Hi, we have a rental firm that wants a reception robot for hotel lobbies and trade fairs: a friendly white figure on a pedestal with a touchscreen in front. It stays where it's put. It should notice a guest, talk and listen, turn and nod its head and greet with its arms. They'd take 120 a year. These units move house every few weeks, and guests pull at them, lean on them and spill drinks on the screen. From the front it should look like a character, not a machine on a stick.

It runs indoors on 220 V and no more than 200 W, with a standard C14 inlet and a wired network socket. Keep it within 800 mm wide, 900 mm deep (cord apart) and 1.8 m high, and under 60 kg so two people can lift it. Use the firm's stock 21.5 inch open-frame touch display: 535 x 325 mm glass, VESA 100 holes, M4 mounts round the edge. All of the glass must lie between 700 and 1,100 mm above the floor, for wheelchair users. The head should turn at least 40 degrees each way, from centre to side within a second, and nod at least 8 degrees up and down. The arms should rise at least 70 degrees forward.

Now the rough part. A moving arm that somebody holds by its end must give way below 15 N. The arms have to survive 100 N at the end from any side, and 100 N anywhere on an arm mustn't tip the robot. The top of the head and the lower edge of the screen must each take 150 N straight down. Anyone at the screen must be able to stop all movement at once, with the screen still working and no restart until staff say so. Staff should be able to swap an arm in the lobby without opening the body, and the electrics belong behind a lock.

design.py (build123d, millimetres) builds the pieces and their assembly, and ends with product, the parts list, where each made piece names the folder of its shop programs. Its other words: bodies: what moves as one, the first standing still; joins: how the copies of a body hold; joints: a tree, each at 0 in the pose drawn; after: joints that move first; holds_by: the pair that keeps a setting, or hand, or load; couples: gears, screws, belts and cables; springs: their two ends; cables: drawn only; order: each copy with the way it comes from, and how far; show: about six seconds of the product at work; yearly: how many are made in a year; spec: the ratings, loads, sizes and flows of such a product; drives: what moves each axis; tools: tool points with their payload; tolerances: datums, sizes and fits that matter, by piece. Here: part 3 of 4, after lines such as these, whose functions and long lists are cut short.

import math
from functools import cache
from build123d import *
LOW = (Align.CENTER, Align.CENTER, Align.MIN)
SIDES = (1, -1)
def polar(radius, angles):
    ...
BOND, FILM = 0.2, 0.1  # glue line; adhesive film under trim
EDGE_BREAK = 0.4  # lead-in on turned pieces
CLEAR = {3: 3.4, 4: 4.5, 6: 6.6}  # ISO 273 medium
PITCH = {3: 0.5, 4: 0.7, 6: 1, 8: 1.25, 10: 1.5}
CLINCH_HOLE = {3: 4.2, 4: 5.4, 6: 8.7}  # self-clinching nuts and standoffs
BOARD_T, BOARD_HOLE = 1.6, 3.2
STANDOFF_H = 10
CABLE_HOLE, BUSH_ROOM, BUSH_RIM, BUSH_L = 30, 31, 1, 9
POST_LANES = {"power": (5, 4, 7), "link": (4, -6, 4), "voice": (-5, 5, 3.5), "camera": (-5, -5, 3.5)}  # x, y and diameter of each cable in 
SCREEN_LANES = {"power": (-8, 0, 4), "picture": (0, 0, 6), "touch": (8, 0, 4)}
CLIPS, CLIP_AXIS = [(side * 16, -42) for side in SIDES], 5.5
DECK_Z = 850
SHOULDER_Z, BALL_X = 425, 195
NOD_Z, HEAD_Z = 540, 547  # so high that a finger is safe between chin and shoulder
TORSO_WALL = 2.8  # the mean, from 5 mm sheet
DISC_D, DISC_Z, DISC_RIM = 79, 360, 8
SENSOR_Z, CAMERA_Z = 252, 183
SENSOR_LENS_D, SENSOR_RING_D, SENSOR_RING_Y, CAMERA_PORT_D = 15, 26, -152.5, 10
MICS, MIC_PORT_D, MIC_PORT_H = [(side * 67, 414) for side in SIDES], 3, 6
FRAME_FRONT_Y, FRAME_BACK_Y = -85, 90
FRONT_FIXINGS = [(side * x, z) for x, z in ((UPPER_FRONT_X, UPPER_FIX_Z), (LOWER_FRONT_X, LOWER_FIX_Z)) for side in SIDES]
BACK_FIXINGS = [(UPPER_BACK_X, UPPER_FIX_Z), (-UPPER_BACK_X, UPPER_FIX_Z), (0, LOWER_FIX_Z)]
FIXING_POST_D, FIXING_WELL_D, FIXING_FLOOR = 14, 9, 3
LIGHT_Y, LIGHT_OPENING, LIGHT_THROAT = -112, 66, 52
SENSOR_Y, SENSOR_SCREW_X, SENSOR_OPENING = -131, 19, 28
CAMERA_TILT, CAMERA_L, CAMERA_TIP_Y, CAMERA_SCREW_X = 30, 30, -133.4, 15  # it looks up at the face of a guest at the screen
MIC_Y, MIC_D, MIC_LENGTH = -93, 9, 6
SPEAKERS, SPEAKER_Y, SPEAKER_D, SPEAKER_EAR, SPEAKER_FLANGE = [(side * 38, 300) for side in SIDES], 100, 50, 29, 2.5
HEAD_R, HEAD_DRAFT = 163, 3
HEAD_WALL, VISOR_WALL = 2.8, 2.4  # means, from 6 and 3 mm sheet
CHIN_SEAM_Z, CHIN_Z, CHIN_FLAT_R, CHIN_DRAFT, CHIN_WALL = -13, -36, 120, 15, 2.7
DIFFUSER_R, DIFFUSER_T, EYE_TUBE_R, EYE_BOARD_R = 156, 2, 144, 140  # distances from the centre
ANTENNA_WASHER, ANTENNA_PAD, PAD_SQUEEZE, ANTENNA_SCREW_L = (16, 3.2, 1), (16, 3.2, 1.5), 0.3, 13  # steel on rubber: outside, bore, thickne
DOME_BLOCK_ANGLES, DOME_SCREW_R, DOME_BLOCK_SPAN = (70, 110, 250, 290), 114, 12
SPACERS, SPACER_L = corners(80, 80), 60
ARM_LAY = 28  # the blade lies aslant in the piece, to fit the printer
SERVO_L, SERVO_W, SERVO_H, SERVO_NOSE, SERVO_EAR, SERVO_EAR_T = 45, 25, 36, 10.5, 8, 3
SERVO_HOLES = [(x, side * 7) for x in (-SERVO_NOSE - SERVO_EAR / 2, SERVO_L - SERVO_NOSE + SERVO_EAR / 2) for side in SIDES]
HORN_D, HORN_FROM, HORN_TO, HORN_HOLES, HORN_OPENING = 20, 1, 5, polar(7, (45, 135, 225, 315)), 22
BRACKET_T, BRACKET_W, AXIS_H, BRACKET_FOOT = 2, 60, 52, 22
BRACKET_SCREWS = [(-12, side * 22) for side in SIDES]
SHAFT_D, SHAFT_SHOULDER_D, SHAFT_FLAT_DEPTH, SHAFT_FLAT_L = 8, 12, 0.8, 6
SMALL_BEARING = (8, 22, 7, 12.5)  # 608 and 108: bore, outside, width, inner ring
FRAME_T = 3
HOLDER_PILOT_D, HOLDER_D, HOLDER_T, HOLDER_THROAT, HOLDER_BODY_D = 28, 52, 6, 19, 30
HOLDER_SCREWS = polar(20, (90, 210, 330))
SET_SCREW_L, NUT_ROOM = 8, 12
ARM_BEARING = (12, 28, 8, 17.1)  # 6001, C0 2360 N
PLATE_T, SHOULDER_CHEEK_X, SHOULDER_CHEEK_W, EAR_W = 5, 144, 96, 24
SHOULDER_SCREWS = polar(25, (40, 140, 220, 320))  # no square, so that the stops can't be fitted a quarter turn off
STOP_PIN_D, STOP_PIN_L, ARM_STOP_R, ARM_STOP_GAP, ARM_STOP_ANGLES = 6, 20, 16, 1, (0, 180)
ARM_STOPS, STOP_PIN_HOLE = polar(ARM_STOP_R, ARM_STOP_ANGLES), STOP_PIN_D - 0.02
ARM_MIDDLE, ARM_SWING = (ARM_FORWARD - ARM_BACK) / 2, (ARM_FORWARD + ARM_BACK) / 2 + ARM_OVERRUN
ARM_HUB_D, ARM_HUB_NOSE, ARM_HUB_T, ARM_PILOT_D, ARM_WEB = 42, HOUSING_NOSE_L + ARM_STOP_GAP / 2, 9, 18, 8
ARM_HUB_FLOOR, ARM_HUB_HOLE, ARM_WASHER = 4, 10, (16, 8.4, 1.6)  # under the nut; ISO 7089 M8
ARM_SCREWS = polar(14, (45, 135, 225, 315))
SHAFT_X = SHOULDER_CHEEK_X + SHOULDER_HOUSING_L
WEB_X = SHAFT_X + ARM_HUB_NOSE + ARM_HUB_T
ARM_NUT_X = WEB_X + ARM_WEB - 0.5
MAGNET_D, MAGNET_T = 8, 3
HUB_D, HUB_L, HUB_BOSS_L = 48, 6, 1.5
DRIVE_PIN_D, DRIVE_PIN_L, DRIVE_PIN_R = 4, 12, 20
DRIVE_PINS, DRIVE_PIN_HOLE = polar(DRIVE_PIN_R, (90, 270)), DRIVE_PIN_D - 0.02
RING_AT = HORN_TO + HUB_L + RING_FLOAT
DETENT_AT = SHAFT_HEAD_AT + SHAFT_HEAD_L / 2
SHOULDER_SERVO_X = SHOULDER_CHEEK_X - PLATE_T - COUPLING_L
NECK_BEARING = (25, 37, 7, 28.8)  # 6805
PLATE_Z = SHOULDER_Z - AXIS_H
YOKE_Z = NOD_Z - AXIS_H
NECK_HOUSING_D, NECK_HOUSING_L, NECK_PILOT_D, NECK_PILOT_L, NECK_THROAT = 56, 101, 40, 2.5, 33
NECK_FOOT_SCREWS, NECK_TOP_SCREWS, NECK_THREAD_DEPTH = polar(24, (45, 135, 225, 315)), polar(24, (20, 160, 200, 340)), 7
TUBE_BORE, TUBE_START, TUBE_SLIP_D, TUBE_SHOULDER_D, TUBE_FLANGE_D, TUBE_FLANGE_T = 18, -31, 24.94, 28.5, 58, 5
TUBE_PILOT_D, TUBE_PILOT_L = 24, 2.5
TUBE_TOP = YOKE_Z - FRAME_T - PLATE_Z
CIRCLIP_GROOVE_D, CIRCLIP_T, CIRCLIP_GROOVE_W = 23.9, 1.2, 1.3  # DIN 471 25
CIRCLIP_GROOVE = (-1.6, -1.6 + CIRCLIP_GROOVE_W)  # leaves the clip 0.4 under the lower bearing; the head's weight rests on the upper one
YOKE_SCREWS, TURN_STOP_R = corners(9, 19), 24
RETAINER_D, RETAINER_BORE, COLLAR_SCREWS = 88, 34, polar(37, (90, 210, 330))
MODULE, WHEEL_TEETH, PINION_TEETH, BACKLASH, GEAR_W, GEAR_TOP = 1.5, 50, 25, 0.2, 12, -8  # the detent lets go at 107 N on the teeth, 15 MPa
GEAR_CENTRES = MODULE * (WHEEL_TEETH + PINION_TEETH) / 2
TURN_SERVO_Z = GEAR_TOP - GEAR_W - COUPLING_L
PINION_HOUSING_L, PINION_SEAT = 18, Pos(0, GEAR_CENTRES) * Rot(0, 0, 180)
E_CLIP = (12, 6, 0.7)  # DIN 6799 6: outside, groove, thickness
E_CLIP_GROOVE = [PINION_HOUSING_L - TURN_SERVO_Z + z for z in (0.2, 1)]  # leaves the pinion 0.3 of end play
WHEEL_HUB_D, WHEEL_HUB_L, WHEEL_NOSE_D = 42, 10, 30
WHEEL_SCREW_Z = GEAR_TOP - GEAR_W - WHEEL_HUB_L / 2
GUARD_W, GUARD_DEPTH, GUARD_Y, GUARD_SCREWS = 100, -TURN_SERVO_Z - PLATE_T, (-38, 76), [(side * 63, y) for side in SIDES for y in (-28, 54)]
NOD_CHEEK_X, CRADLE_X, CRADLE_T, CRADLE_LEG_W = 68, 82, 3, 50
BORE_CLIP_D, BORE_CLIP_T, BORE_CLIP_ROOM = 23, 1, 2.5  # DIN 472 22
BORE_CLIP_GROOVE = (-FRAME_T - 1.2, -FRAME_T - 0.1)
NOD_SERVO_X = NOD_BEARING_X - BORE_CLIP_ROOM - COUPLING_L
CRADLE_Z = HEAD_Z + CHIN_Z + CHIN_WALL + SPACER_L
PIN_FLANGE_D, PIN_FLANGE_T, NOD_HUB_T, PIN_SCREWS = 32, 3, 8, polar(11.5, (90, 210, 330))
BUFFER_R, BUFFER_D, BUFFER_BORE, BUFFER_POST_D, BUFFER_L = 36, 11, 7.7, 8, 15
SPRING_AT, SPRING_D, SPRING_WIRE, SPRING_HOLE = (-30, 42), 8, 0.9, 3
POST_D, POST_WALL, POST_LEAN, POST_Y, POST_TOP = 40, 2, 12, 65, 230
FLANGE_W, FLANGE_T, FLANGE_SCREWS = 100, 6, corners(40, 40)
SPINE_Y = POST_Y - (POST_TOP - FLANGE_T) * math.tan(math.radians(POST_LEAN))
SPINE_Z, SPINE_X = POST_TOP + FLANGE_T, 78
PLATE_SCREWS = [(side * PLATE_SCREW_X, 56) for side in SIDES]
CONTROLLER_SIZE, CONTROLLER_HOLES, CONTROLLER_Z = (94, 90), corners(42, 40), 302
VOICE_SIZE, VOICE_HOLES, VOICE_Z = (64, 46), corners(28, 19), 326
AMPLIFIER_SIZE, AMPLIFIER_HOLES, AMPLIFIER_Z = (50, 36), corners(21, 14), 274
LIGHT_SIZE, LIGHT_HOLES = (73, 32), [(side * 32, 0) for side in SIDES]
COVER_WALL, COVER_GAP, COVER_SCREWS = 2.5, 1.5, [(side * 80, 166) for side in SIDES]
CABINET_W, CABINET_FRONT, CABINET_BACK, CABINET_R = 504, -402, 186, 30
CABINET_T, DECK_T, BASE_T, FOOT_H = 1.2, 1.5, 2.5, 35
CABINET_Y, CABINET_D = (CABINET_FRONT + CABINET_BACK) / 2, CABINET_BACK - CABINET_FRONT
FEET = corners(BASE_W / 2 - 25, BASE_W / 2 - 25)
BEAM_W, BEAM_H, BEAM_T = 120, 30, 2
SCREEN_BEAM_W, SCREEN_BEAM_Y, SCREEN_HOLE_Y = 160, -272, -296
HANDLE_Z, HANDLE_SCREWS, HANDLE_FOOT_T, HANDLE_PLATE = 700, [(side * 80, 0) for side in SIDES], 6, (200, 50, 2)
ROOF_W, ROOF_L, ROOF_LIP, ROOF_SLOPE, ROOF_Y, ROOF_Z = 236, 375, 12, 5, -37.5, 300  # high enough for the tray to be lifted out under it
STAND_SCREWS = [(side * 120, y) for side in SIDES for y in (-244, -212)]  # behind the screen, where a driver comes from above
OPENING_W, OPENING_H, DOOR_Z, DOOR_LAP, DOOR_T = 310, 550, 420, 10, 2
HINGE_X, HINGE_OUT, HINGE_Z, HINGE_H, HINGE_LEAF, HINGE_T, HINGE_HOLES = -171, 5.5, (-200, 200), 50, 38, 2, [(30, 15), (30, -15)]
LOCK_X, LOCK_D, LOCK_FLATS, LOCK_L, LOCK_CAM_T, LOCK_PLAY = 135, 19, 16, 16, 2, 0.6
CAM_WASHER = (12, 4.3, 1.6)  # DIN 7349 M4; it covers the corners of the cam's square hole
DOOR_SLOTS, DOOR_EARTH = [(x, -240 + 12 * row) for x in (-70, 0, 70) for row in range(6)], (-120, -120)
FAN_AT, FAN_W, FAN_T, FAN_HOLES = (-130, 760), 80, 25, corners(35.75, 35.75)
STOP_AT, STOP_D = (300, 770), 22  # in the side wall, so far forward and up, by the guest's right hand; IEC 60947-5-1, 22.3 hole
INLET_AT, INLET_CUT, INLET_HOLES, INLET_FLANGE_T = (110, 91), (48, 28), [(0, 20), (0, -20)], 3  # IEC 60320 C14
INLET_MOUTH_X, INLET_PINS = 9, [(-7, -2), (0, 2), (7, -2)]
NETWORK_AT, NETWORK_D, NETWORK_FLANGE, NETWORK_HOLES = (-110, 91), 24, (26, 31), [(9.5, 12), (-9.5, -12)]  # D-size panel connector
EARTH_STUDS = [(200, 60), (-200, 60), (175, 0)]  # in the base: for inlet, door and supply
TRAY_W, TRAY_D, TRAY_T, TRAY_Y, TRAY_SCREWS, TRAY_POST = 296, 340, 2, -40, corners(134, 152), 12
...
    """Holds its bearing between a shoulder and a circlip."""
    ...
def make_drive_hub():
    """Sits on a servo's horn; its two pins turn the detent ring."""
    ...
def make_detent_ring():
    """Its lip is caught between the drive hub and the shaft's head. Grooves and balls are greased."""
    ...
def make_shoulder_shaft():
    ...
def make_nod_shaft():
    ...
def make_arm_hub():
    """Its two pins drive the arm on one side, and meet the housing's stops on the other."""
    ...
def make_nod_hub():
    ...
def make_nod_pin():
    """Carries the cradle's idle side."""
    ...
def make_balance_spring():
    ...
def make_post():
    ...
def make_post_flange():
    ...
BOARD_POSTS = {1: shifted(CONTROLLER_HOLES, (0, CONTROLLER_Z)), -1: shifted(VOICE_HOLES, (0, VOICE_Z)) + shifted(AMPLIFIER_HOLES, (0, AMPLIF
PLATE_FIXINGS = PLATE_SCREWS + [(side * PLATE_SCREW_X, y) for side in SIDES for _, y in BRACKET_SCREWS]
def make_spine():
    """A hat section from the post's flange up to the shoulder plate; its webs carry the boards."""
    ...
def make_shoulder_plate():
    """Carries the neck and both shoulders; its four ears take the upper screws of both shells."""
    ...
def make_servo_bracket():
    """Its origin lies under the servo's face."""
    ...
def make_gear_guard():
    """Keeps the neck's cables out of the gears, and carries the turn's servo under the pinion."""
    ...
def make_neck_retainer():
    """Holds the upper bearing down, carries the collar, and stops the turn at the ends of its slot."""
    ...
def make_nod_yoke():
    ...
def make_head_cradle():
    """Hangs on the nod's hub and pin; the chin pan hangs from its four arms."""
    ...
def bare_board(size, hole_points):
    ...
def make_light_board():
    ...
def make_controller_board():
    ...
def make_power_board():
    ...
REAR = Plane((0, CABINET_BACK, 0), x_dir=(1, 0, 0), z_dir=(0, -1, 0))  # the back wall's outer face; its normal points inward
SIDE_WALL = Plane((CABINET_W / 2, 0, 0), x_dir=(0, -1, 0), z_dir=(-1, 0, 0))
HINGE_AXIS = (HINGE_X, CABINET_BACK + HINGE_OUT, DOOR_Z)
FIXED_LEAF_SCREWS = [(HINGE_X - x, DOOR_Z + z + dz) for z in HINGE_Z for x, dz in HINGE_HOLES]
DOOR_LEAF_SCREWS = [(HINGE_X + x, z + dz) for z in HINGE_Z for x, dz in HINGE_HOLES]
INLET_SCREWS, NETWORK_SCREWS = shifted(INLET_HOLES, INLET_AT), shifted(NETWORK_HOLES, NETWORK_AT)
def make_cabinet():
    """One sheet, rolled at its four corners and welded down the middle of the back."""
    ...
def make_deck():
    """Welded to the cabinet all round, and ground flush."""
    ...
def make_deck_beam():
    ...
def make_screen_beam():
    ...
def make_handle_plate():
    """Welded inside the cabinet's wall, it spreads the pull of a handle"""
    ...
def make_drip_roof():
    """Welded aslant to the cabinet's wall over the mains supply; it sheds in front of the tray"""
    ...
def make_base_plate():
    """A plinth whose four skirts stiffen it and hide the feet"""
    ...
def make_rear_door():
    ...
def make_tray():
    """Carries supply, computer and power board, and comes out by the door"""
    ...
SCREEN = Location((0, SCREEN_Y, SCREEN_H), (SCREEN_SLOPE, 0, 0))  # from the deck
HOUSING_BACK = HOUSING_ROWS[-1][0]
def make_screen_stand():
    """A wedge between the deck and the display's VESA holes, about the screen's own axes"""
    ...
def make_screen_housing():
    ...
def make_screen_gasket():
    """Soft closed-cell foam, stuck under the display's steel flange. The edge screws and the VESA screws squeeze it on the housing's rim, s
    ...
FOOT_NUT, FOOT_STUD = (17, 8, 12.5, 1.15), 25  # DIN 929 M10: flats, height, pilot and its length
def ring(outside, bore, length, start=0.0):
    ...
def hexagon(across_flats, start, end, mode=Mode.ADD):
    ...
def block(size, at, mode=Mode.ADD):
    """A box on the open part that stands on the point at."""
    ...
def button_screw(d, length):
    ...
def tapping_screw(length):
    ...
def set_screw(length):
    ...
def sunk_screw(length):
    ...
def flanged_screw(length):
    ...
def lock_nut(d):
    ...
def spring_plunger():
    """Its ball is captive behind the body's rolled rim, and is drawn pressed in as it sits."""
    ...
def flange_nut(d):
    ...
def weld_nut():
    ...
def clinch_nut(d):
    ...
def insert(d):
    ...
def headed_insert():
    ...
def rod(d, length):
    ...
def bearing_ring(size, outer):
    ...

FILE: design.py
def circlip():
    with BuildPart() as clip:
        with BuildSketch():
            with Locations((-0.7, 0)):
                Circle(14.3)
            circles([(13.6, side * 3.6) for side in SIDES], 5.2)
            holes([(0, 0)], CIRCLIP_GROOVE_D)
            holes([(14, side * 3.6) for side in SIDES], 2)
            Rectangle(20, 2, align=(Align.MIN, Align.CENTER), mode=Mode.SUBTRACT)
        extrude(amount=CIRCLIP_T)
    return clip.part


def bore_clip():
    lugs = polar(9, (25, -25))
    with BuildPart() as clip:
        with BuildSketch():
            Circle(BORE_CLIP_D / 2)
            holes([(0.5, 0)], BORE_CLIP_D - 4)
            circles(lugs, 3.8)
            holes(lugs, 2)
            Rectangle(BORE_CLIP_D, 4.4, align=(Align.MIN, Align.CENTER), mode=Mode.SUBTRACT)
        extrude(amount=BORE_CLIP_T)
    return clip.part


def e_clip():
    outside, groove_d, thickness = E_CLIP
    with BuildPart() as clip:
        add(ring(*E_CLIP))
        block((outside, 0.88 * groove_d, thickness), (outside / 2, 0, 0), Mode.SUBTRACT)
    return clip.part


# ================================================================ bought units

def servo_case():
    """The output face is z = 0."""
    middle = SERVO_L / 2 - SERVO_NOSE
    with BuildPart() as case:
        block((SERVO_L, SERVO_W, SERVO_H), (middle, 0, -SERVO_H))
        fillet(case.edges().filter_by(Axis.Z), 2)
        block((SERVO_L + 2 * SERVO_EAR, SERVO_W - 3, SERVO_EAR_T), (middle, 0, -SERVO_EAR_T))
        bores(SERVO_HOLES, CLEAR[3], -SERVO_EAR_T, 0)
        bores([(0, 0)], 6, -6, 0)
        block((5, 10, 4), (SERVO_L - SERVO_NOSE - 8, 0, -SERVO_H), Mode.SUBTRACT)  # socket of the 3-wire bus
    return case.part


def servo_horn():
    with BuildPart() as horn:
        pillars([(0, 0)], 5.9, -6, HORN_FROM)
        pillars([(0, 0)], HORN_D, HORN_FROM, HORN_TO)
        pillars([(0, 0)], SHAFT_D - 0.1, HORN_TO, HORN_TO + 1)
        bores(HORN_HOLES, 3, HORN_FROM, HORN_TO)
    return horn.part


def hex_spacer():
    with BuildPart() as spacer:
        hexagon(5.5, 0, SPACER_L)
        bores([(0, 0)], 3, 0, 9)
        bores([(0, 0)], 3, SPACER_L - 9, SPACER_L)
    return spacer.part


def module(size, hole_points, parts):
    """A bought board with its larger parts: (size, x, y), on top or, with a negative height, below."""
    with BuildPart() as board:
        add(bare_board(size, hole_points))
        for (length, width, height), x, y in parts:
            block((length, width, abs(height)), (x, y, BOARD_T if height > 0 else height))
    return board.part


def audio_board(size, hole_points, sockets):
    return module(size, hole_points, [((12, 12, 2), 2, 0), *(((7, 7, SOCKET_H), x, y) for x, y in sockets.values())])


def presence_sensor():
    with BuildPart() as sensor:
        add(module((48, 30), [(side * SENSOR_SCREW_X, 0) for side in SIDES], [((10, 6, -7), 0, 9), ((10, 8, -2), 0, -6)]))
        pillars([(0, 0)], 23, BOARD_T, 14)
        pillars([(0, 0)], SENSOR_LENS_D, 14, 25.5)
        fillet(sensor.edges().sort_by(Axis.Z)[-1], 6)
    return sensor.part


def camera():
    with BuildPart() as unit:
        add(module((38, 32), [(side * CAMERA_SCREW_X, 0) for side in SIDES], [((10, 5, -5), 0, 10), ((16, 16, 6), 0, 0)]))
        pillars([(0, 0)], 13, BOARD_T, CAMERA_L - 14)  # M12 pinhole lens
        with Locations((0, 0, CAMERA_L - 14)):
            Cone(6.5, 1.5, 14, align=LOW)
        bores([(0, 0)], 2, CAMERA_L - 0.5, CAMERA_L)
    return unit.part


def speaker():
    """The face of its gasket is z = 0."""
    ears = [(0, side * SPEAKER_EAR) for side in SIDES]
    with BuildPart() as unit:
        with BuildSketch():
            Circle(SPEAKER_D / 2)
            SlotCenterToCenter(2 * SPEAKER_EAR, 9, rotation=90)
            holes(ears, BOARD_HOLE)
        extrude(amount=SPEAKER_FLANGE)
        with Locations((0, 0, SPEAKER_FLANGE)):
            Cone(23, 13, 9, align=LOW)
        pillars([(0, 0)], 30, 11, 21)
        Cone(21, 7, 7, align=LOW, mode=Mode.SUBTRACT)
    return unit.part


def display_glass():
    """Toughened touch glass with a black border, taped on the display's flange; its face is z = 0."""
    with BuildPart() as glass:
        with BuildSketch():
            RectangleRounded(SCREEN_W, SCREEN_L, SCREEN_R)
        extrude(amount=-GLASS_T)
        chamfer(glass.edges().group_by(Axis.Z)[-1], EDGE_BREAK)
    return glass.part


def display_panel():
    with BuildPart() as panel:
        block((*PICTURE, DISPLAY_PANEL_T), (0, 0, DISPLAY_PANEL_Z))
    return panel.part


def display():
    """Steel case of the 21.5 inch touch display, whose flange backs the glass to its edge."""
    back, frame = HOUSING_BACK + HOUSING_WALL, -GLASS_T - DISPLAY_FLANGE_T
    with BuildPart() as unit:
        with BuildSketch(Plane.XY.offset(frame)):
            RectangleRounded(SCREEN_W, SCREEN_L, SCREEN_R)
        extrude(amount=DISPLAY_FLANGE_T)
        block((496, 293, 10), (0, 0, frame - 10))
        block((*PICTURE, -DISPLAY_PANEL_Z), (0, 0, DISPLAY_PANEL_Z), Mode.SUBTRACT)
        block((400, 240, -back - 14), (0, 0, back))
        pillars(EDGE_MOUNTS, EDGE_MOUNT_D, back, frame - 10)
        bores(VESA + EDGE_MOUNTS, 4, back, back + 8)
        block((*PLUG_POCKET, 4), (0, SCREEN_CABLE_V, back), Mode.SUBTRACT)  # sockets for 12 V, HDMI and USB
    return unit.part


def power_supply():
    width, length, height = SUPPLY_SIZE
    with BuildPart() as unit:
        Box(*SUPPLY_SIZE, align=LOW)
        block((width - 4, 18, height), (0, length / 2 - 9, 10), Mode.SUBTRACT)
        block((88, 14, 12), (0, length / 2 - 9, 10))  # terminals under their guard
        for row in range(9):
            block((width - 30, 4, 1), (0, 16 * row - 75, height - 1), Mode.SUBTRACT)
        bores(SUPPLY_HOLES, 4, 0, 6)
    return unit.part


def computer():
    _, length, height = COMPUTER_SIZE
    with BuildPart() as unit:
        Box(*COMPUTER_SIZE, align=LOW)
        for fin in range(-8, 9):
            block((4, length, 7), (8 * fin, 0, height - 7), Mode.SUBTRACT)
        for x in COMPUTER_PORTS.values():
            block((14, 8, 8), (x, length / 2, 18), Mode.SUBTRACT)
        bores(COMPUTER_HOLES, 4, 0, 6)
    return unit.part

def fan():
    with BuildPart() as unit:
        with BuildSketch():
            RectangleRounded(FAN_W, FAN_W, 4)
            holes([(0, 0)], FAN_W - 4)
            holes(FAN_HOLES, CLEAR[4])
        extrude(amount=FAN_T)
        for size in ((FAN_W - 2, 4, 2), (4, FAN_W - 2, 2)):
            block(size, (0, 0, 0))
        pillars([(0, 0)], 32, 0, FAN_T - 2)
        for k in range(7):
            with Locations(Rot(0, 0, k * 360 / 7) * Location((25, 0, FAN_T / 2), (40, 0, 0))):
                Box(21, 20, 1)
    return unit.part


def panel_socket(flange, body, hole_points, mouth):
    """A flanged socket; z = 0 is the panel's outer face, and z points inward."""
    with BuildPart() as unit:
        block((*flange, INLET_FLANGE_T), (0, 0, -INLET_FLANGE_T))
        fillet(unit.edges().filter_by(Axis.Z), 4)
        block(body, (0, 0, 0))
        bores(hole_points, CLEAR[3], -INLET_FLANGE_T, 0)
        block(mouth[0], (mouth[1], 0, -INLET_FLANGE_T), Mode.SUBTRACT)
    return unit.part


def mains_inlet():
    with BuildPart() as inlet:
        add(panel_socket((58, 50), (INLET_CUT[0] - 2, INLET_CUT[1] - 2, 30), INLET_HOLES, ((24, 16.5, 17), INLET_MOUTH_X)))
        block((10, 16, 4), (-15, 0, -INLET_FLANGE_T - 4))  # rocker
        for x, y in shifted(INLET_PINS, (INLET_MOUTH_X, 0)):
            block((2, 4, 15), (x, y, 2 - INLET_FLANGE_T))
    return inlet.part


def network_socket():
    return panel_socket(NETWORK_FLANGE, (15, 15, 28), NETWORK_HOLES, ((12, 9, 14), 0))


def cord_plug():
    """IEC 60320 C13."""
    with BuildPart() as plug:
        block((23.6, 16.1, 17), (0, 0, -17))
        block((26, 20, 26), (0, 0, -43))
        pillars([(0, 0)], 11, -60, -43)
        for x, y in INLET_PINS:
            block((2, 4, 16), (x, y, -16), Mode.SUBTRACT)
    return plug.part


def wall_plug():
    with BuildPart() as plug:
        Cone(17, 12, 30, align=LOW)
        for x, y in polar(8, (90, 210, 330)):
            block((1.5, 6.4, 18), (x, y, -18))
    return plug.part


def stop_button():
    with BuildPart() as button:
        pillars([(0, 0)], STOP_D, 0, 40)
        for d, start, end in ((29, -8, 0), (18, -16, -8), (40, -28, -16)):
            pillars([(0, 0)], d, start, end)
        fillet(button.edges().sort_by(Axis.Z)[0], 7)
    return button.part


def carrying_handle():
    """Its feet stand on z = 0."""
    with BuildPart() as handle:
        for side in SIDES:
            block((34, 24, HANDLE_FOOT_T), (side * 75, 0, 0))
            block((12, 24, 50), (side * 64, 0, 0))
        pillars([(0, 41)], 14, -64, 64, plane=Plane.YZ)
        bores(HANDLE_SCREWS, CLEAR[6], 0, HANDLE_FOOT_T)
    return handle.part


def ring_nut(flats, d, height):
    with BuildPart() as part:
        hexagon(flats, 0, height)
        Hole(d / 2)
    return part.part


def levelling_foot():
    with BuildPart() as foot:
        Cone(24, 18, 12, align=LOW)
        pillars([(0, 0)], 10, 12, 12 + FOOT_STUD)
        hexagon(16, FOOT_H - FOOT_NUT[1] - 8, FOOT_H - FOOT_NUT[1])  # lock nut
    return foot.part


def bush(d, length):
    """Lines a cable hole of diameter d; its rim lies on z = 0."""
    with BuildPart() as part:
        revolve(half_section(-length, [(d, 0), (d + 4, BUSH_RIM)], [(d - 3, BUSH_RIM)]))
    return part.part


def grommet(lanes):
    """Split, so that it goes round cables that have their plugs. It is pushed up into a beam, and grips each cable."""
    with BuildPart() as part:
        revolve(half_section(-2 * BUSH_RIM, [(CABLE_HOLE + 4, 0), (CABLE_HOLE, 2 * BEAM_T)]))
        for x, y, d in lanes.values():
            bores([(x, y)], d, -BUSH_L, BUSH_L)
    return part.part


def cable_clip():
    with BuildPart() as clip:
        block((14, 14, 1.5), (0, 0, 0))
        block((8, 6, CLIP_AXIS + 3), (0, 0, 0))
        bores([(0, CLIP_AXIS)], 3.5, -7, 7, FACING)
    return clip.part


def earth_lug():
    with BuildPart() as lug:
        add(ring(9, 4.3, 0.8))
        block((12, 4, 0.8), (9, 0, 0))
        block((7, 4, 4), (13, 0, 0))
    return lug.part


def hinge_leaf(on_door):
    """Cranked butt hinge about z; the cabinet's wall is at y = -HINGE_OUT."""
    way, face = (1, DOOR_T - HINGE_OUT) if on_door else (-1, -HINGE_OUT)
    knuckle = HINGE_H / 6
    with BuildPart() as leaf:
        block((HINGE_LEAF, HINGE_T, HINGE_H), (way * HINGE_LEAF / 2, face + HINGE_T / 2, -HINGE_H / 2))
        pillars([(0, 0)], 9, -HINGE_H / 2, HINGE_H / 2)
        for start, end in ((-HINGE_H / 2, -knuckle), (knuckle, HINGE_H / 2)) if on_door else ((-knuckle, knuckle),):
            block((12, 12, end - start), (0, 0, start), Mode.SUBTRACT)
        if on_door:
            bores([(0, 0)], 4.1, -HINGE_H / 2, HINGE_H / 2)
        else:
            pillars([(0, 0)], 4, -HINGE_H / 2, HINGE_H / 2)
        bores([(way * x, z) for x, z in HINGE_HOLES], CLEAR[4], -10, 10, Plane.XZ)
    return leaf.part


def lock_body():
    """z = 0 is the door's outer face, and z points inward."""
    with BuildPart() as body:
        Cylinder(LOCK_D / 2, LOCK_L, align=LOW)
        Box(LOCK_FLATS, LOCK_D, LOCK_L, align=LOW, mode=Mode.INTERSECT)
        pillars([(0, 0)], 23, -3, 0)
        bores([(0, 0)], 12.1, -3, LOCK_L)
        bores([(0, 0)], 15.2, -3, -1.5)
    return body.part


def lock_plug():
    with BuildPart() as plug:
        pillars([(0, 0)], 12, -1.5, LOCK_L + 0.1)
        pillars([(0, 0)], 15, -3, -1.5)
        block((7, 7, LOCK_CAM_T), (0, 0, LOCK_L))
        bores([(0, 0)], 4, LOCK_L - 7, LOCK_L + LOCK_CAM_T)
        block((1.6, 7, 8), (0, 0, -3), Mode.SUBTRACT)
    return plug.part


def lock_cam():
    t, high, low = LOCK_CAM_T, LOCK_L + 0.1, DOOR_T + CABINET_T + LOCK_PLAY
    with BuildPart() as cam:
        with BuildSketch(Plane.XZ):
            Polygon((-8, high), (15, high), (15, low), (28, low), (28, low + t), (15 + t, low + t), (15 + t, high + t), (-8, high + t), align=None)
        extrude(amount=7, both=True)
        block((7.1, 7.1, t), (0, 0, high), Mode.SUBTRACT)
    return cam.part


# ================================================================ where every copy stands

HERE, FLIP, MIDDLE = Location(), Rot(180, 0, 0), [(0, 0)]


def on(frames, points=MIDDLE, z=0.0, way=HERE):
    """Places at points on each of some frames."""
    return [frame * Pos(x, y, z) * way for frame in frames for x, y in points]


def axle(side, z, y=0.0):
    """A frame in the figure's middle plane, with z outward and y up."""
    return FIGURE * Location(Plane((0, y, z), x_dir=(0, side, 0), z_dir=(side, 0, 0)))


FIGURE = Pos(0, 0, DECK_Z)
HEAD, PLATE, YOKE, SPINE = (FIGURE * Pos(0, y, z) for y, z in ((0, HEAD_Z), (0, PLATE_Z), (0, YOKE_Z), (SPINE_Y, SPINE_Z)))
CHEST, MONITOR, WALL = FIGURE * Location(FACING), FIGURE * SCREEN, Location(REAR)
DOOR, TRAY = WALL * Pos(0, DOOR_Z, -DOOR_T), Pos(0, TRAY_Y, TRAY_Z)
LOCK = DOOR * Pos(LOCK_X, 0)
SIDE = Location(SIDE_WALL)
BEAMS = on([FIGURE], [(0, POST_Y), (0, SCREEN_BEAM_Y)], -DECK_T - BEAM_T)
HANDLES = on([axle(side, HANDLE_Z - DECK_Z, CABINET_Y) for side in SIDES], z=CABINET_W / 2)
ROOF = Pos(CABINET_W / 2 - CABINET_T - ROOF_W / 2, ROOF_Y, ROOF_Z) * Rot(ROOF_SLOPE, 0, 0)
SHOULDERS, NOD_SIDES = ([axle(side, z) for side in SIDES] for z in (SHOULDER_Z, NOD_Z))
TURN_SERVO = PLATE * Pos(0, GEAR_CENTRES, TURN_SERVO_Z)
HORNS = on(SHOULDERS, z=SHOULDER_SERVO_X) + on(NOD_SIDES[:1], z=NOD_SERVO_X) + [TURN_SERVO * Rot(0, 0, -90)]
HUBS, ARM_HUBS, NOD_HUB_AT = on(HORNS, z=HORN_TO), on(SHOULDERS, z=WEB_X), NOD_SIDES[0] * Pos(0, 0, CRADLE_X)
SERVOS = on(HORNS[:3], way=Rot(0, 0, -90)) + [TURN_SERVO]
BRACKETS = [PLATE * Rot(0, 0, angle) * Pos(SHOULDER_SERVO_X, 0) for angle in (0, 180)] + [YOKE * Pos(NOD_SERVO_X, 0)]
SHOULDER_HOUSINGS = [frame * Pos(0, 0, SHOULDER_CHEEK_X) * Rot(0, 0, -side * ARM_MIDDLE) for frame, side in zip(SHOULDERS, SIDES)]
NOD_HOUSINGS, PINION_HOUSING_AT = on(NOD_SIDES, z=NOD_CHEEK_X), PLATE * PINION_SEAT
ARM_BEARINGS = on(SHOULDER_HOUSINGS, z=-PLATE_T) + on(SHOULDER_HOUSINGS, z=THROAT_TO)
NOD_BEARINGS = on(NOD_HOUSINGS, z=-FRAME_T)
PINION_BEARINGS = [PINION_HOUSING_AT * Pos(0, 0, z) for z in (-PLATE_T, PINION_HOUSING_L - SEAT_W)]
NECK_BEARINGS = [PLATE, PLATE * Pos(0, 0, NECK_HOUSING_L - NECK_SEAT_W)]
ARMS = on(SHOULDERS, z=BALL_X, way=Rot(0, 0, -90 - ARM_LAY))
WEBS = {side: axle(side, 0, SPINE_Y) * Pos(0, 0, SPINE_X - FRAME_T) for side in SIDES}
CONTROLLER, VOICE, AMPLIFIER = (WEBS[side] * Pos(0, z, STANDOFF_H) for side, z in ((1, CONTROLLER_Z), (-1, VOICE_Z), (-1, AMPLIFIER_Z)))
SUPPLY, COMPUTER, POWER = (TRAY * Pos(*at, z) for at, z in ((SUPPLY_AT, TRAY_T), (COMPUTER_AT, TRAY_T), (POWER_AT, STANDOFF_H)))
LIGHTS = on([HEAD * eye for eye in EYES], z=EYE_BOARD_R - BOARD_T) + [CHEST * Pos(0, DISC_Z, -LIGHT_Y - BOARD_T)]
SENSOR, CAMERA = CHEST * Pos(0, SENSOR_Z, -SENSOR_Y - BOARD_T), FIGURE * Location(CAMERA_SEAT.offset(-BOARD_T))
STRIP_AT, SEAM_PLACES = FIGURE * Location(STRIP_PLANE), [FIGURE * screw for screw in SEAM_SCREWS]
ANTENNA_ROOTS, DOME_BLOCKS = [HEAD * antenna for antenna in ANTENNAE], [HEAD * Rot(0, 0, angle) for angle in DOME_BLOCK_ANGLES]
HINGES = [Pos(*HINGE_AXIS) * Pos(0, 0, z) for z in HINGE_Z]
EARTH_FACES = on([HERE], EARTH_STUDS, FOOT_H + BASE_T) + on([DOOR], [DOOR_EARTH], DOOR_T)
LUGS = on(EARTH_FACES[:3], way=Rot(0, 0, 90)) + on(EARTH_FACES[3:], way=Rot(0, 0, -90))
LUG_T = 0.8
ANTENNA_PAD_Z = math.sqrt((HEAD_R - HEAD_WALL) ** 2 - ANTENNA_PAD[0] ** 2 / 4) - HEAD_R - ANTENNA_PAD[2] + PAD_SQUEEZE
ANTENNA_SEAT = ANTENNA_PAD_Z - ANTENNA_WASHER[2]
CAM_TOP = LOCK * Pos(0, 0, LOCK_L + 0.1 + LOCK_CAM_T)

PLACES = {
    # pedestal
    "Foot": on([HERE], shifted(FEET, (0, CABINET_Y))),
    "Foot nut": on([HERE], shifted(FEET, (0, CABINET_Y)), FOOT_H, FLIP),
    "Beam nut": on(BEAMS[:1], FLANGE_SCREWS, way=FLIP),
    "Cover nut": on([FIGURE], COVER_SCREWS, -DECK_T, FLIP),
    "Handle plate": on(HANDLES, z=-CABINET_T - HANDLE_PLATE[2]),
    "Handle nut": on(HANDLES, HANDLE_SCREWS, -CABINET_T - HANDLE_PLATE[2], FLIP),
    "Handle": HANDLES,
    "Handle screw": on(HANDLES, HANDLE_SCREWS, HANDLE_FOOT_T),
    "Tray post": on([TRAY], TRAY_SCREWS, -TRAY_POST),
    "Tray screw": on([TRAY], TRAY_SCREWS, TRAY_T),
    "Unit screw": on([SUPPLY], SUPPLY_HOLES, -TRAY_T, FLIP) + on([COMPUTER], COMPUTER_HOLES, -TRAY_T, FLIP),
    "Fan screw": on([WALL], shifted(FAN_HOLES, FAN_AT), way=FLIP),
    "Fan nut": on([WALL], shifted(FAN_HOLES, FAN_AT), CABINET_T + FAN_T),
    "Socket nut": on([WALL], INLET_SCREWS, CABINET_T),
    "Network nut": on([WALL], NETWORK_SCREWS, CABINET_T),
    "Socket screw": on([WALL], INLET_SCREWS + NETWORK_SCREWS, -INLET_FLANGE_T, FLIP),
    "Earth stud": on(EARTH_FACES[:3], z=-BASE_T) + on(EARTH_FACES[3:], z=-DOOR_T),
    "Earth lug": LUGS,
    "Earth nut": on(EARTH_FACES, z=LUG_T),
    "Fixed leaf": HINGES,
    "Door leaf": HINGES,
    "Hinge nut": on([WALL], FIXED_LEAF_SCREWS, CABINET_T) + on([DOOR], DOOR_LEAF_SCREWS, DOOR_T),
    "Hinge screw": on([WALL], FIXED_LEAF_SCREWS, -HINGE_T, FLIP) + on([DOOR], DOOR_LEAF_SCREWS, -HINGE_T, FLIP),
    # screen
    "Stand nut": on([FIGURE], STAND_SCREWS, -DECK_T - BEAM_T, FLIP),
    "Stand screw": on([FIGURE], STAND_SCREWS, STAND_T),
    "Display screw": on([MONITOR], VESA, HOUSING_BACK - STAND_T, FLIP),
    "Edge screw, nylon patch": on([MONITOR], EDGE_MOUNTS, HOUSING_BACK, FLIP),
    # post and frame
    "Post flange": [FIGURE * Pos(0, POST_Y), SPINE * Pos(0, 0, -FLANGE_T)],
    "Post screw": on([FIGURE], shifted(FLANGE_SCREWS, (0, POST_Y)), FLANGE_T),
    "Spine screw": on([SPINE], FLANGE_SCREWS, FRAME_T),
    "Spine nut": on([SPINE], FLANGE_SCREWS, -FLANGE_T, FLIP),
    "Board post": on([POWER], POWER_HOLES, -STANDOFF_H) + [at for side in SIDES for at in on([WEBS[side]], BOARD_POSTS[side])],
    "Board screw": on([POWER], POWER_HOLES, BOARD_T) + [at for side in SIDES for at in on([WEBS[side]], BOARD_POSTS[side], STANDOFF_H + BOARD_T)],
    "Plate nut": on([PLATE], PLATE_FIXINGS, -PLATE_T - FRAME_T, FLIP),
    "Plate screw": on([PLATE], PLATE_SCREWS) + on(BRACKETS[:2], BRACKET_SCREWS, BRACKET_T),
    "Back nut": on([CHEST], BACK_FIXINGS[2:], FRAME_T - FRAME_BACK_Y),
    "Guard screw": on([PLATE], GUARD_SCREWS, -PLATE_T - BRACKET_T, FLIP),
    # drives: left arm, right arm, nod, turn
    "Servo": SERVOS,
    "Servo horn": HORNS,
    "Servo bracket": BRACKETS,
    "Servo nut": on(SERVOS, SERVO_HOLES, BRACKET_T),
    "Servo screw": on(SERVOS, SERVO_HOLES, -SERVO_EAR_T, FLIP),
    "Drive hub": HUBS,
    "Drive pin": on(HUBS, DRIVE_PINS, HUB_BOSS_L),
    "Hub screw, thread lock": on(HUBS, HORN_HOLES, HUB_L),
    "Detent ring": on(HORNS, z=RING_AT),
    "Detent plunger": [horn * Pos(0, 0, DETENT_AT) * Rot(0, side * 90, 0) for horn in HORNS for side in SIDES],
    "Set screw, thread lock": [horn * Pos(0, -set_screw_top(d), flat) * Rot(90, 0, 0) for horn, (d, flat) in zip(HORNS, (SHOULDER_FLAT, SHOULDER_FLAT, NOD_FLAT))],
    "Shaft nut": on(HORNS[:2], z=ARM_NUT_AT + ARM_WASHER[2]) + on(HORNS[2:3], z=NOD_NUT_AT),
    "Nod housing": NOD_HOUSINGS,
    "Housing nut": on(NOD_HOUSINGS, HOLDER_SCREWS, -FRAME_T, FLIP),
    "Housing screw": on([*NOD_HOUSINGS, PINION_HOUSING_AT], HOLDER_SCREWS, HOLDER_T),
    "Nod bearing outer": NOD_BEARINGS,
    "Nod bearing inner": NOD_BEARINGS,
    "Nod circlip": on(NOD_HOUSINGS, z=BORE_CLIP_GROOVE[0]),
    "Pinion bearing outer": PINION_BEARINGS,
    "Pinion bearing inner": PINION_BEARINGS,
    # arms
    "Shoulder housing": SHOULDER_HOUSINGS,
    "Shoulder screw": on(SHOULDER_HOUSINGS, SHOULDER_SCREWS, HOLDER_T),
    "Bearing outer": ARM_BEARINGS,
    "Bearing inner": ARM_BEARINGS,
    "Bearing spacer": on(SHOULDER_HOUSINGS, z=THROAT_FROM),
    "Shoulder shaft": HORNS[:2],
    "Arm hub": ARM_HUBS,
    "Shaft washer": on(SHOULDERS, z=ARM_NUT_X),
    "Arm stop pin": on(SHOULDERS, ARM_STOPS, SHAFT_X + ARM_STOP_GAP),
    "Arm": ARMS,
    "Arm screw, thread lock": on(ARM_HUBS, ARM_SCREWS, ARM_WEB),
    "Ball cap": ARMS,
    "Magnet": on(SHOULDERS, z=ARM_NUT_X + NUT_ROOM),
    # neck
    "Neck screw": on([PLATE], NECK_FOOT_SCREWS, -PLATE_T, FLIP),
    "Neck bearing outer": NECK_BEARINGS,
    "Neck bearing inner": NECK_BEARINGS,
    "Retainer screw": on([PLATE], NECK_TOP_SCREWS, NECK_HOUSING_L + FRAME_T),
    "Collar insert": on([PLATE], COLLAR_SCREWS, NECK_HOUSING_L),
    "Collar screw": on([PLATE], COLLAR_SCREWS, NECK_HOUSING_L + FRAME_T),
    "Wheel screw, thread lock": on([axle(side, PLATE_Z + WHEEL_SCREW_Z) for side in SIDES], z=WHEEL_HUB_D / 2),
    "Neck bush": on([PLATE], z=TUBE_START, way=FLIP) + on([PLATE], z=TUBE_TOP + TUBE_PILOT_L),
    "Yoke screw": on([YOKE], YOKE_SCREWS),
    "Bracket nut": on(BRACKETS[2:], BRACKET_SCREWS, -FRAME_T, FLIP),
    "Bracket screw": on(BRACKETS[2:], BRACKET_SCREWS, BRACKET_T),
    "Buffer nut": on(NOD_HOUSINGS, [(0, -BUFFER_R)], -FRAME_T, FLIP),
    "Buffer post": on(NOD_HOUSINGS, [(0, -BUFFER_R)]),
    "Nod buffer": on(NOD_HOUSINGS, [(0, -BUFFER_R)]),
    "Buffer screw": on(NOD_HOUSINGS, [(0, -BUFFER_R)], BUFFER_L),
    # head
    "Pin nut": on(NOD_SIDES, PIN_SCREWS, CRADLE_X - CRADLE_T, FLIP),
    "Nod hub screw": on([NOD_HUB_AT], PIN_SCREWS, NOD_HUB_T),
    "Pin screw": on(NOD_SIDES[1:], PIN_SCREWS, CRADLE_X + PIN_FLANGE_T),
    "Cable clip": on([FIGURE], CLIPS, CRADLE_Z + CRADLE_T),
    "Head spacer": on([FIGURE], SPACERS, CRADLE_Z - SPACER_L),
    "Spacer screw": on([FIGURE], SPACERS, CRADLE_Z + CRADLE_T) + on([HEAD], SPACERS, CHIN_Z, FLIP),
    "Dome block": DOME_BLOCKS,
    "Block bed": DOME_BLOCKS,
    "Dome insert": on([HEAD], CHIN_SCREWS, CHIN_Z + CHIN_WALL, FLIP),
    "Dome screw": on([HEAD], CHIN_SCREWS, CHIN_Z, FLIP),
    "Eye diffuser": on([HEAD * eye for eye in EYES], z=DIFFUSER_R),
    "Light board": LIGHTS,
    "Eye insert": on(LIGHTS[:2], LIGHT_HOLES, BOARD_T, FLIP),
    "Eye screw": on(LIGHTS[:2], LIGHT_HOLES, way=FLIP),
    "Light screw": on(LIGHTS[2:], LIGHT_HOLES, way=FLIP),
    "Antenna": ANTENNA_ROOTS,
    "Antenna pad": on(ANTENNA_ROOTS, z=ANTENNA_PAD_Z),
    "Antenna washer": on(ANTENNA_ROOTS, z=ANTENNA_SEAT),
    "Antenna screw": on(ANTENNA_ROOTS, z=ANTENNA_SEAT, way=FLIP),
    # torso covers
    "Chest insert": on([CHEST], FRONT_FIXINGS, -FRAME_FRONT_Y, FLIP),
    "Chest screw": on([CHEST], FRONT_FIXINGS[:2], -FRAME_FRONT_Y - PLATE_T, FLIP) + on([CHEST], FRONT_FIXINGS[2:], -FRAME_FRONT_Y - FRAME_T, FLIP),
    "Sensor screw": [at for points, seat in CHEST_SCREWS[1:] for at in on([FIGURE * Location(seat)], points, -BOARD_T, FLIP)],
    "Microphone": on([CHEST], MICS, -MIC_Y),
    "Speaker": on([CHEST], SPEAKERS, -SPEAKER_Y),
    "Speaker screw": on([CHEST], SPEAKER_SCREWS, SPEAKER_FLANGE - SPEAKER_Y),
    "Back screw": on([CHEST], BACK_FIXINGS, -FRAME_BACK_Y - FIXING_FLOOR, FLIP),
    "Seam insert": on(SEAM_PLACES, z=-TORSO_WALL - 2 * BOND),
    "Seam screw": SEAM_PLACES,
    "Cover screw": on([FIGURE], COVER_SCREWS, FIXING_FLOOR),
}
CORD_PLUG = WALL * Pos(INLET_AT[0] + INLET_MOUTH_X, INLET_AT[1], 17 - INLET_FLANGE_T)
WALL_PLUG = Location((430, 20, 17), (-90, 0, 0))

if __name__ == "__main__":
    assembly = Compound(children=[
        HERE * make_cabinet(),  # Cabinet-1
        Pos(0, CABINET_Y, FOOT_H) * make_base_plate(),  # Base plate-1
        FIGURE * Pos(0, 0, -DECK_T) * make_deck(),  # Deck-1
        BEAMS[0] * make_deck_beam(),  # Deck beam-1
        BEAMS[1] * make_screen_beam(),  # Screen beam-1
        ROOF * make_drip_roof(),  # Drip roof-1
        *[at * make_handle_plate() for at in PLACES["Handle plate"]],  # Handle plate
        *[at * clinch_nut(6) for at in PLACES["Handle nut"]],  # Handle nut
        *[at * carrying_handle() for at in PLACES["Handle"]],  # Handle
        *[at * button_screw(6, 16) for at in PLACES["Handle screw"]],  # Handle screw
        *[at * levelling_foot() for at in PLACES["Foot"]],  # Foot
        *[at * weld_nut() for at in PLACES["Foot nut"]],  # Foot nut
        *[at * clinch_nut(6) for at in PLACES["Beam nut"]],  # Beam nut
        *[at * clinch_nut(4) for at in PLACES["Cover nut"]],  # Cover nut
        *[at * ring(TRAY_POST_D, 4, TRAY_POST) for at in PLACES["Tray post"]],  # Tray post
        TRAY * make_tray(),  # Tray-1
        *[at * button_screw(4, 8) for at in PLACES["Tray screw"]],  # Tray screw
        SUPPLY * power_supply(),  # Power supply-1
        COMPUTER * computer(),  # Computer-1
        *[at * button_screw(4, 6) for at in PLACES["Unit screw"]],  # Unit screw
        POWER * make_power_board(),  # Power board-1
        WALL * Pos(*FAN_AT, CABINET_T) * fan(),  # Fan-1
        *[at * button_screw(4, 30) for at in PLACES["Fan screw"]],  # Fan screw
        *[at * flange_nut(4) for at in PLACES["Fan nut"]],  # Fan nut
        SIDE * Pos(*STOP_AT) * stop_button(),  # Stop button-1
        SIDE * Pos(*STOP_AT, CABINET_T) * ring_nut(27, STOP_D, 5),  # Stop button nut-1
        WALL * Pos(*INLET_AT) * mains_inlet(),  # Mains inlet-1
        WALL * Pos(*NETWORK_AT) * network_socket(),  # Network socket-1
        *[at * clinch_nut(3) for at in PLACES["Socket nut"]],  # Socket nut
        *[at * lock_nut(3) for at in PLACES["Network nut"]],  # Network nut
        *[at * button_screw(3, 10) for at in PLACES["Socket screw"]],  # Socket screw
        CORD_PLUG * cord_plug(),  # Cord plug-1
        WALL_PLUG * wall_plug(),  # Wall plug-1
        *[at * rod(4, 12) for at in PLACES["Earth stud"]],  # Earth stud
        *[at * earth_lug() for at in PLACES["Earth lug"]],  # Earth lug
        *[at * flange_nut(4) for at in PLACES["Earth nut"]],  # Earth nut
        DOOR * make_rear_door(),  # Rear door-1
        *[at * hinge_leaf(False) for at in PLACES["Fixed leaf"]],  # Fixed leaf
        *[at * hinge_leaf(True) for at in PLACES["Door leaf"]],  # Door leaf
        *[at * clinch_nut(4) for at in PLACES["Hinge nut"]],  # Hinge nut
        *[at * button_screw(4, 6) for at in PLACES["Hinge screw"]],  # Hinge screw
        LOCK * lock_body(),  # Lock body-1
        LOCK * lock_plug(),  # Lock plug-1
        LOCK * Pos(0, 0, DOOR_T) * ring_nut(22, LOCK_D, 3),  # Lock nut-1
        LOCK * lock_cam(),  # Lock cam-1
        CAM_TOP * ring(*CAM_WASHER),  # Cam washer-1
        CAM_TOP * Pos(0, 0, CAM_WASHER[2]) * button_screw(4, 8),  # Cam screw, thread lock-1
        MONITOR * make_screen_stand(),  # Screen stand-1
        *[at * clinch_nut(6) for at in PLACES["Stand nut"]],  # Stand nut
        *[at * button_screw(6, 12) for at in PLACES["Stand screw"]],  # Stand screw
        MONITOR * make_screen_housing(),  # Screen housing-1
        MONITOR * display(),  # Display-1
        MONITOR * display_panel(),  # Display panel-1
        MONITOR * display_glass(),  # Display glass-1
        *[at * button_screw(4, 12) for at in PLACES["Display screw"]],  # Display screw
        *[at * flanged_screw(8) for at in PLACES["Edge screw, nylon patch"]],  # Edge screw, nylon patch
        MONITOR * Pos(0, 0, GASKET_Z) * make_screen_gasket(),  # Screen gasket-1
        FIGURE * Pos(0, POST_Y, FLANGE_T) * Rot(POST_LEAN, 0, 0) * make_post(),  # Post-1
        *[at * make_post_flange() for at in PLACES["Post flange"]],  # Post flange
        BEAMS[0] * grommet(POST_LANES),  # Post grommet-1
        BEAMS[1] * Pos(0, SCREEN_HOLE_Y - SCREEN_BEAM_Y) * grommet(SCREEN_LANES),  # Screen grommet-1
        SPINE * Pos(0, 0, FRAME_T) * bush(CABLE_HOLE, BUSH_L),  # Cable bush-1
        *[at * button_screw(6, 16) for at in PLACES["Post screw"]],  # Post screw
        SPINE * make_spine(),  # Spine-1
        *[at * button_screw(6, 16) for at in PLACES["Spine screw"]],  # Spine screw
        *[at * flange_nut(6) for at in PLACES["Spine nut"]],  # Spine nut
        *[at * ring(CLINCH_HOLE[3], 3, STANDOFF_H) for at in PLACES["Board post"]],  # Board post
        *[at * button_screw(3, 8) for at in PLACES["Board screw"]],  # Board screw
        CONTROLLER * make_controller_board(),  # Controller board-1
        VOICE * audio_board(VOICE_SIZE, VOICE_HOLES, VOICE_SOCKETS),  # Voice board-1
        AMPLIFIER * audio_board(AMPLIFIER_SIZE, AMPLIFIER_HOLES, AMPLIFIER_SOCKETS),  # Amplifier-1

        PLATE * Pos(0, 0, -PLATE_T) * make_shoulder_plate(),  # Shoulder plate-1
        *[at * clinch_nut(4) for at in PLACES["Plate nut"]],  # Plate nut
        *[at * button_screw(4, 14) for at in PLACES["Plate screw"]],  # Plate screw
        *[at * clinch_nut(4) for at in PLACES["Back nut"]],  # Back nut
        PLATE * Pos(0, 0, TURN_SERVO_Z) * make_gear_guard(),  # Gear guard-1
        *[at * button_screw(3, 8) for at in PLACES["Guard screw"]],  # Guard screw
        *[at * servo_case() for at in PLACES["Servo"]],  # Servo
        *[at * servo_horn() for at in PLACES["Servo horn"]],  # Servo horn
        *[at * make_servo_bracket() for at in PLACES["Servo bracket"]],  # Servo bracket
        *[at * clinch_nut(3) for at in PLACES["Servo nut"]],  # Servo nut
        *[at * button_screw(3, 8) for at in PLACES["Servo screw"]],  # Servo screw
        *[at * make_drive_hub() for at in PLACES["Drive hub"]],  # Drive hub
        *[at * rod(DRIVE_PIN_D, DRIVE_PIN_L) for at in PLACES["Drive pin"]],  # Drive pin
        *[at * button_screw(3, 10) for at in PLACES["Hub screw, thread lock"]],  # Hub screw, thread lock
        *[at * make_detent_ring() for at in PLACES["Detent ring"]],  # Detent ring
        *[at * spring_plunger() for at in PLACES["Detent plunger"]],  # Detent plunger
        *[at * set_screw(SET_SCREW_L) for at in PLACES["Set screw, thread lock"]],  # Set screw, thread lock
        *[at * lock_nut(8) for at in PLACES["Shaft nut"]],  # Shaft nut
        *[at * make_shoulder_housing() for at in PLACES["Shoulder housing"]],  # Shoulder housing
        *[at * button_screw(4, 12) for at in PLACES["Shoulder screw"]],  # Shoulder screw
        *[at * make_nod_housing() for at in PLACES["Nod housing"]],  # Nod housing
        *[at * clinch_nut(4) for at in PLACES["Housing nut"]],  # Housing nut
        *[at * button_screw(4, 12) for at in PLACES["Housing screw"]],  # Housing screw
        *[at * bearing_ring(ARM_BEARING, True) for at in PLACES["Bearing outer"]],  # Bearing outer
        *[at * bearing_ring(ARM_BEARING, False) for at in PLACES["Bearing inner"]],  # Bearing inner
        *[at * make_bearing_spacer() for at in PLACES["Bearing spacer"]],  # Bearing spacer
        *[at * bearing_ring(SMALL_BEARING, True) for at in PLACES["Nod bearing outer"]],  # Nod bearing outer
        *[at * bearing_ring(SMALL_BEARING, False) for at in PLACES["Nod bearing inner"]],  # Nod bearing inner
        *[at * bore_clip() for at in PLACES["Nod circlip"]],  # Nod circlip
        *[at * make_shoulder_shaft() for at in PLACES["Shoulder shaft"]],  # Shoulder shaft
        *[at * make_arm_hub() for at in PLACES["Arm hub"]],  # Arm hub
        *[at * ring(*ARM_WASHER) for at in PLACES["Shaft washer"]],  # Shaft washer
        *[at * rod(STOP_PIN_D, STOP_PIN_L) for at in PLACES["Arm stop pin"]],  # Arm stop pin
        *[at * make_arm() for at in PLACES["Arm"]],  # Arm
        *[at * flanged_screw(16) for at in PLACES["Arm screw, thread lock"]],  # Arm screw, thread lock
        *[at * make_ball_cap() for at in PLACES["Ball cap"]],  # Ball cap
        *[at * rod(MAGNET_D, MAGNET_T) for at in PLACES["Magnet"]],  # Magnet
        PLATE * make_neck_housing(),  # Neck housing-1
        *[at * button_screw(3, 10) for at in PLACES["Neck screw"]],  # Neck screw
        *[at * bearing_ring(NECK_BEARING, True) for at in PLACES["Neck bearing outer"]],  # Neck bearing outer
        *[at * bearing_ring(NECK_BEARING, False) for at in PLACES["Neck bearing inner"]],  # Neck bearing inner
        PLATE * Pos(0, 0, NECK_HOUSING_L) * make_neck_retainer(),  # Neck retainer-1
        *[at * button_screw(3, 8) for at in PLACES["Retainer screw"]],  # Retainer screw
        FIGURE * Pos(0, 0, NOD_Z) * make_neck_collar(),  # Neck collar-1
        *[at * insert(3) for at in PLACES["Collar insert"]],  # Collar insert
        *[at * button_screw(3, 8) for at in PLACES["Collar screw"]],  # Collar screw
        PLATE * make_neck_tube(),  # Neck tube-1
        PLATE * Pos(0, -TURN_STOP_R, TUBE_TOP - 10) * rod(STOP_PIN_D, 10),  # Turn stop pin-1
        PLATE * Pos(0, 0, CIRCLIP_GROOVE[0]) * circlip(),  # Circlip-1
        PLATE * Pos(0, 0, GEAR_TOP) * make_neck_wheel(),  # Neck wheel-1
        *[at * button_screw(3, 12) for at in PLACES["Wheel screw, thread lock"]],  # Wheel screw, thread lock
        PINION_HOUSING_AT * make_pinion_housing(),  # Pinion housing-1
        *[at * bearing_ring(SMALL_BEARING, True) for at in PLACES["Pinion bearing outer"]],  # Pinion bearing outer
        *[at * bearing_ring(SMALL_BEARING, False) for at in PLACES["Pinion bearing inner"]],  # Pinion bearing inner
        HORNS[3] * make_neck_pinion(),  # Neck pinion-1
        TURN_SERVO * Pos(0, 0, E_CLIP_GROOVE[1] - E_CLIP[2]) * e_clip(),  # Pinion clip-1
        *[at * bush(TUBE_BORE, 5) for at in PLACES["Neck bush"]],  # Neck bush
        YOKE * Pos(0, 0, -FRAME_T) * make_nod_yoke(),  # Nod yoke-1
        *[at * button_screw(3, 8) for at in PLACES["Yoke screw"]],  # Yoke screw
        *[at * clinch_nut(4) for at in PLACES["Bracket nut"]],  # Bracket nut
        *[at * button_screw(4, 8) for at in PLACES["Bracket screw"]],  # Bracket screw
        *[at * clinch_nut(4) for at in PLACES["Buffer nut"]],  # Buffer nut
        *[at * ring(BUFFER_POST_D, 4.3, BUFFER_L) for at in PLACES["Buffer post"]],  # Buffer post
        *[at * ring(BUFFER_D, BUFFER_BORE, BUFFER_L) for at in PLACES["Nod buffer"]],  # Nod buffer
        *[at * button_screw(4, 20) for at in PLACES["Buffer screw"]],  # Buffer screw
        FIGURE * Pos(0, 0, CRADLE_Z) * make_head_cradle(),  # Head cradle-1
        HORNS[2] * make_nod_shaft(),  # Nod shaft-1
        NOD_HUB_AT * make_nod_hub(),  # Nod hub-1
        NOD_SIDES[1] * Pos(0, 0, CRADLE_X) * make_nod_pin(),  # Nod pin-1
        *[at * button_screw(3, 14) for at in PLACES["Nod hub screw"]],  # Nod hub screw
        *[at * clinch_nut(3) for at in PLACES["Pin nut"]],  # Pin nut
        *[at * button_screw(3, 8) for at in PLACES["Pin screw"]],  # Pin screw
        YOKE * Pos(*SPRING_AT) * make_balance_spring(),  # Balance spring-1
        *[at * cable_clip() for at in PLACES["Cable clip"]],  # Cable clip
        *[at * hex_spacer() for at in PLACES["Head spacer"]],  # Head spacer
        *[at * button_screw(3, 8) for at in PLACES["Spacer screw"]],  # Spacer screw
        HEAD * make_chin_pan(),  # Chin pan-1
        HEAD * make_head_dome(),  # Head dome-1
        *[at * make_dome_block() for at in PLACES["Dome block"]],  # Dome block
        *[at * block_bed() for at in PLACES["Block bed"]],  # Block bed
        *[at * insert(3) for at in PLACES["Dome insert"]],  # Dome insert
        *[at * button_screw(3, 8) for at in PLACES["Dome screw"]],  # Dome screw
        HEAD * FACE * make_eye_mask(),  # Eye mask-1
        HEAD * FACE * mask_bed(),  # Mask bed-1
        HEAD * FACE * make_visor(),  # Visor-1
        *[at * make_eye_diffuser() for at in PLACES["Eye diffuser"]],  # Eye diffuser
        *[at * make_light_board() for at in PLACES["Light board"]],  # Light board
        *[at * insert(3) for at in PLACES["Eye insert"]],  # Eye insert
        *[at * button_screw(3, 6) for at in PLACES["Eye screw"]],  # Eye screw
        *[at * tapping_screw(9.5) for at in PLACES["Light screw"]],  # Light screw
        *[at * make_antenna() for at in PLACES["Antenna"]],  # Antenna
        *[at * ring(*ANTENNA_PAD) for at in PLACES["Antenna pad"]],  # Antenna pad
        *[at * ring(*ANTENNA_WASHER) for at in PLACES["Antenna washer"]],  # Antenna washer
        *[at * tapping_screw(ANTENNA_SCREW_L) for at in PLACES["Antenna screw"]],  # Antenna screw
        FIGURE * make_torso_front(),  # Torso front-1
        FIGURE * make_chest_carrier(),  # Chest carrier-1
        FIGURE * chest_bed(),  # Chest bed-1
        *[at * headed_insert() for at in PLACES["Chest insert"]],  # Chest insert
        *[at * button_screw(4, 10) for at in PLACES["Chest screw"]],  # Chest screw
        FIGURE * make_chest_panel(),  # Chest panel-1
        FIGURE * make_chest_disc(),  # Chest disc-1
        FIGURE * make_sensor_bar(),  # Sensor bar-1
        FIGURE * make_camera_bar(),  # Camera bar-1
        FIGURE * make_lower_bar(),  # Lower bar-1
        SENSOR * presence_sensor(),  # Presence sensor-1
        CAMERA * camera(),  # Camera-1
        *[at * tapping_screw(9.5) for at in PLACES["Sensor screw"]],  # Sensor screw
        *[at * rod(MIC_D, MIC_LENGTH) for at in PLACES["Microphone"]],  # Microphone
        STRIP_AT * make_left_flank_strip(),  # Left flank strip-1
        STRIP_AT * make_right_flank_strip(),  # Right flank strip-1
        STRIP_AT * make_left_shoulder_strip(),  # Left shoulder strip-1
        STRIP_AT * make_right_shoulder_strip(),  # Right shoulder strip-1
        *[at * insert(3) for at in PLACES["Seam insert"]],  # Seam insert
        *[at * sunk_screw(8) for at in PLACES["Seam screw"]],  # Seam screw
        FIGURE * make_torso_back(),  # Torso back-1
        FIGURE * make_back_carrier(),  # Back carrier-1
        FIGURE * back_bed(),  # Back bed-1
        *[at * speaker() for at in PLACES["Speaker"]],  # Speaker
        *[at * tapping_screw(9.5) for at in PLACES["Speaker screw"]],  # Speaker screw
        *[at * button_screw(4, 10) for at in PLACES["Back screw"]],  # Back screw
        FIGURE * make_support_cover(),  # Support cover-1
        *[at * button_screw(4, 8) for at in PLACES["Cover screw"]],  # Cover screw
    ])


# ================================================================ the product

def copies(*names):
    """All copies of the pieces named; a name with its number stands for itself."""
    return [copy for name in names for copy in ([name] if name[-1].isdigit() else [f"{name}-{k + 1}" for k in range(len(PLACES.get(name, MIDDLE)))])]


def some(name, *numbers):
    return [f"{name}-{k}" for k in numbers]


def nth(name, k, size):
    """The k-th set of so many copies."""
    return some(name, *range((k - 1) * size + 1, k * size + 1))


def point(frame, x=0.0, y=0.0, z=0.0):
    return [round(v, 2) for v in (frame * Pos(x, y, z)).position]


def normal(frame, way=1):
    return [round(way * v, 4) for v in Plane(frame).z_dir]


def made(material, finish, *names):
    return {name: {"folder": name.lower().replace(" ", "_"), "material": material, "finish": finish} for name in names}


def standard(size, *names, **more):
    return {name: {"bought": size, **more} for name in names}


def threads(points, d, start, end, male=False, pitch=None):
    return [{"male": male, "d": d, "pitch": pitch or PITCH[d], "from": [x, y, start], "to": [x, y, end]} for x, y in points]


def unit(name, finish, grams, **more):
    return {"bought": name, "finish": finish, "grams": grams, **more}


WHITE, PALE, GREY, CREAM, BLACK = "#f2f0ee paint", "#dcd9d8 paint", "#85838c paint", "#f0eee6 paint", "black plastic"
SERVO = "bus servo 12 V, 3 N m and 2.7 A stalled, 345:1 metal gears, 12-bit absolute encoder, with disc horn"
HINGE, CAM_LOCK, STOP = "cranked butt hinge 50 x 72, stainless", "cam lock 19 x 16, quarter turn", "emergency stop button 22 mm, latching, 1 NC contact 24 V 3 A"
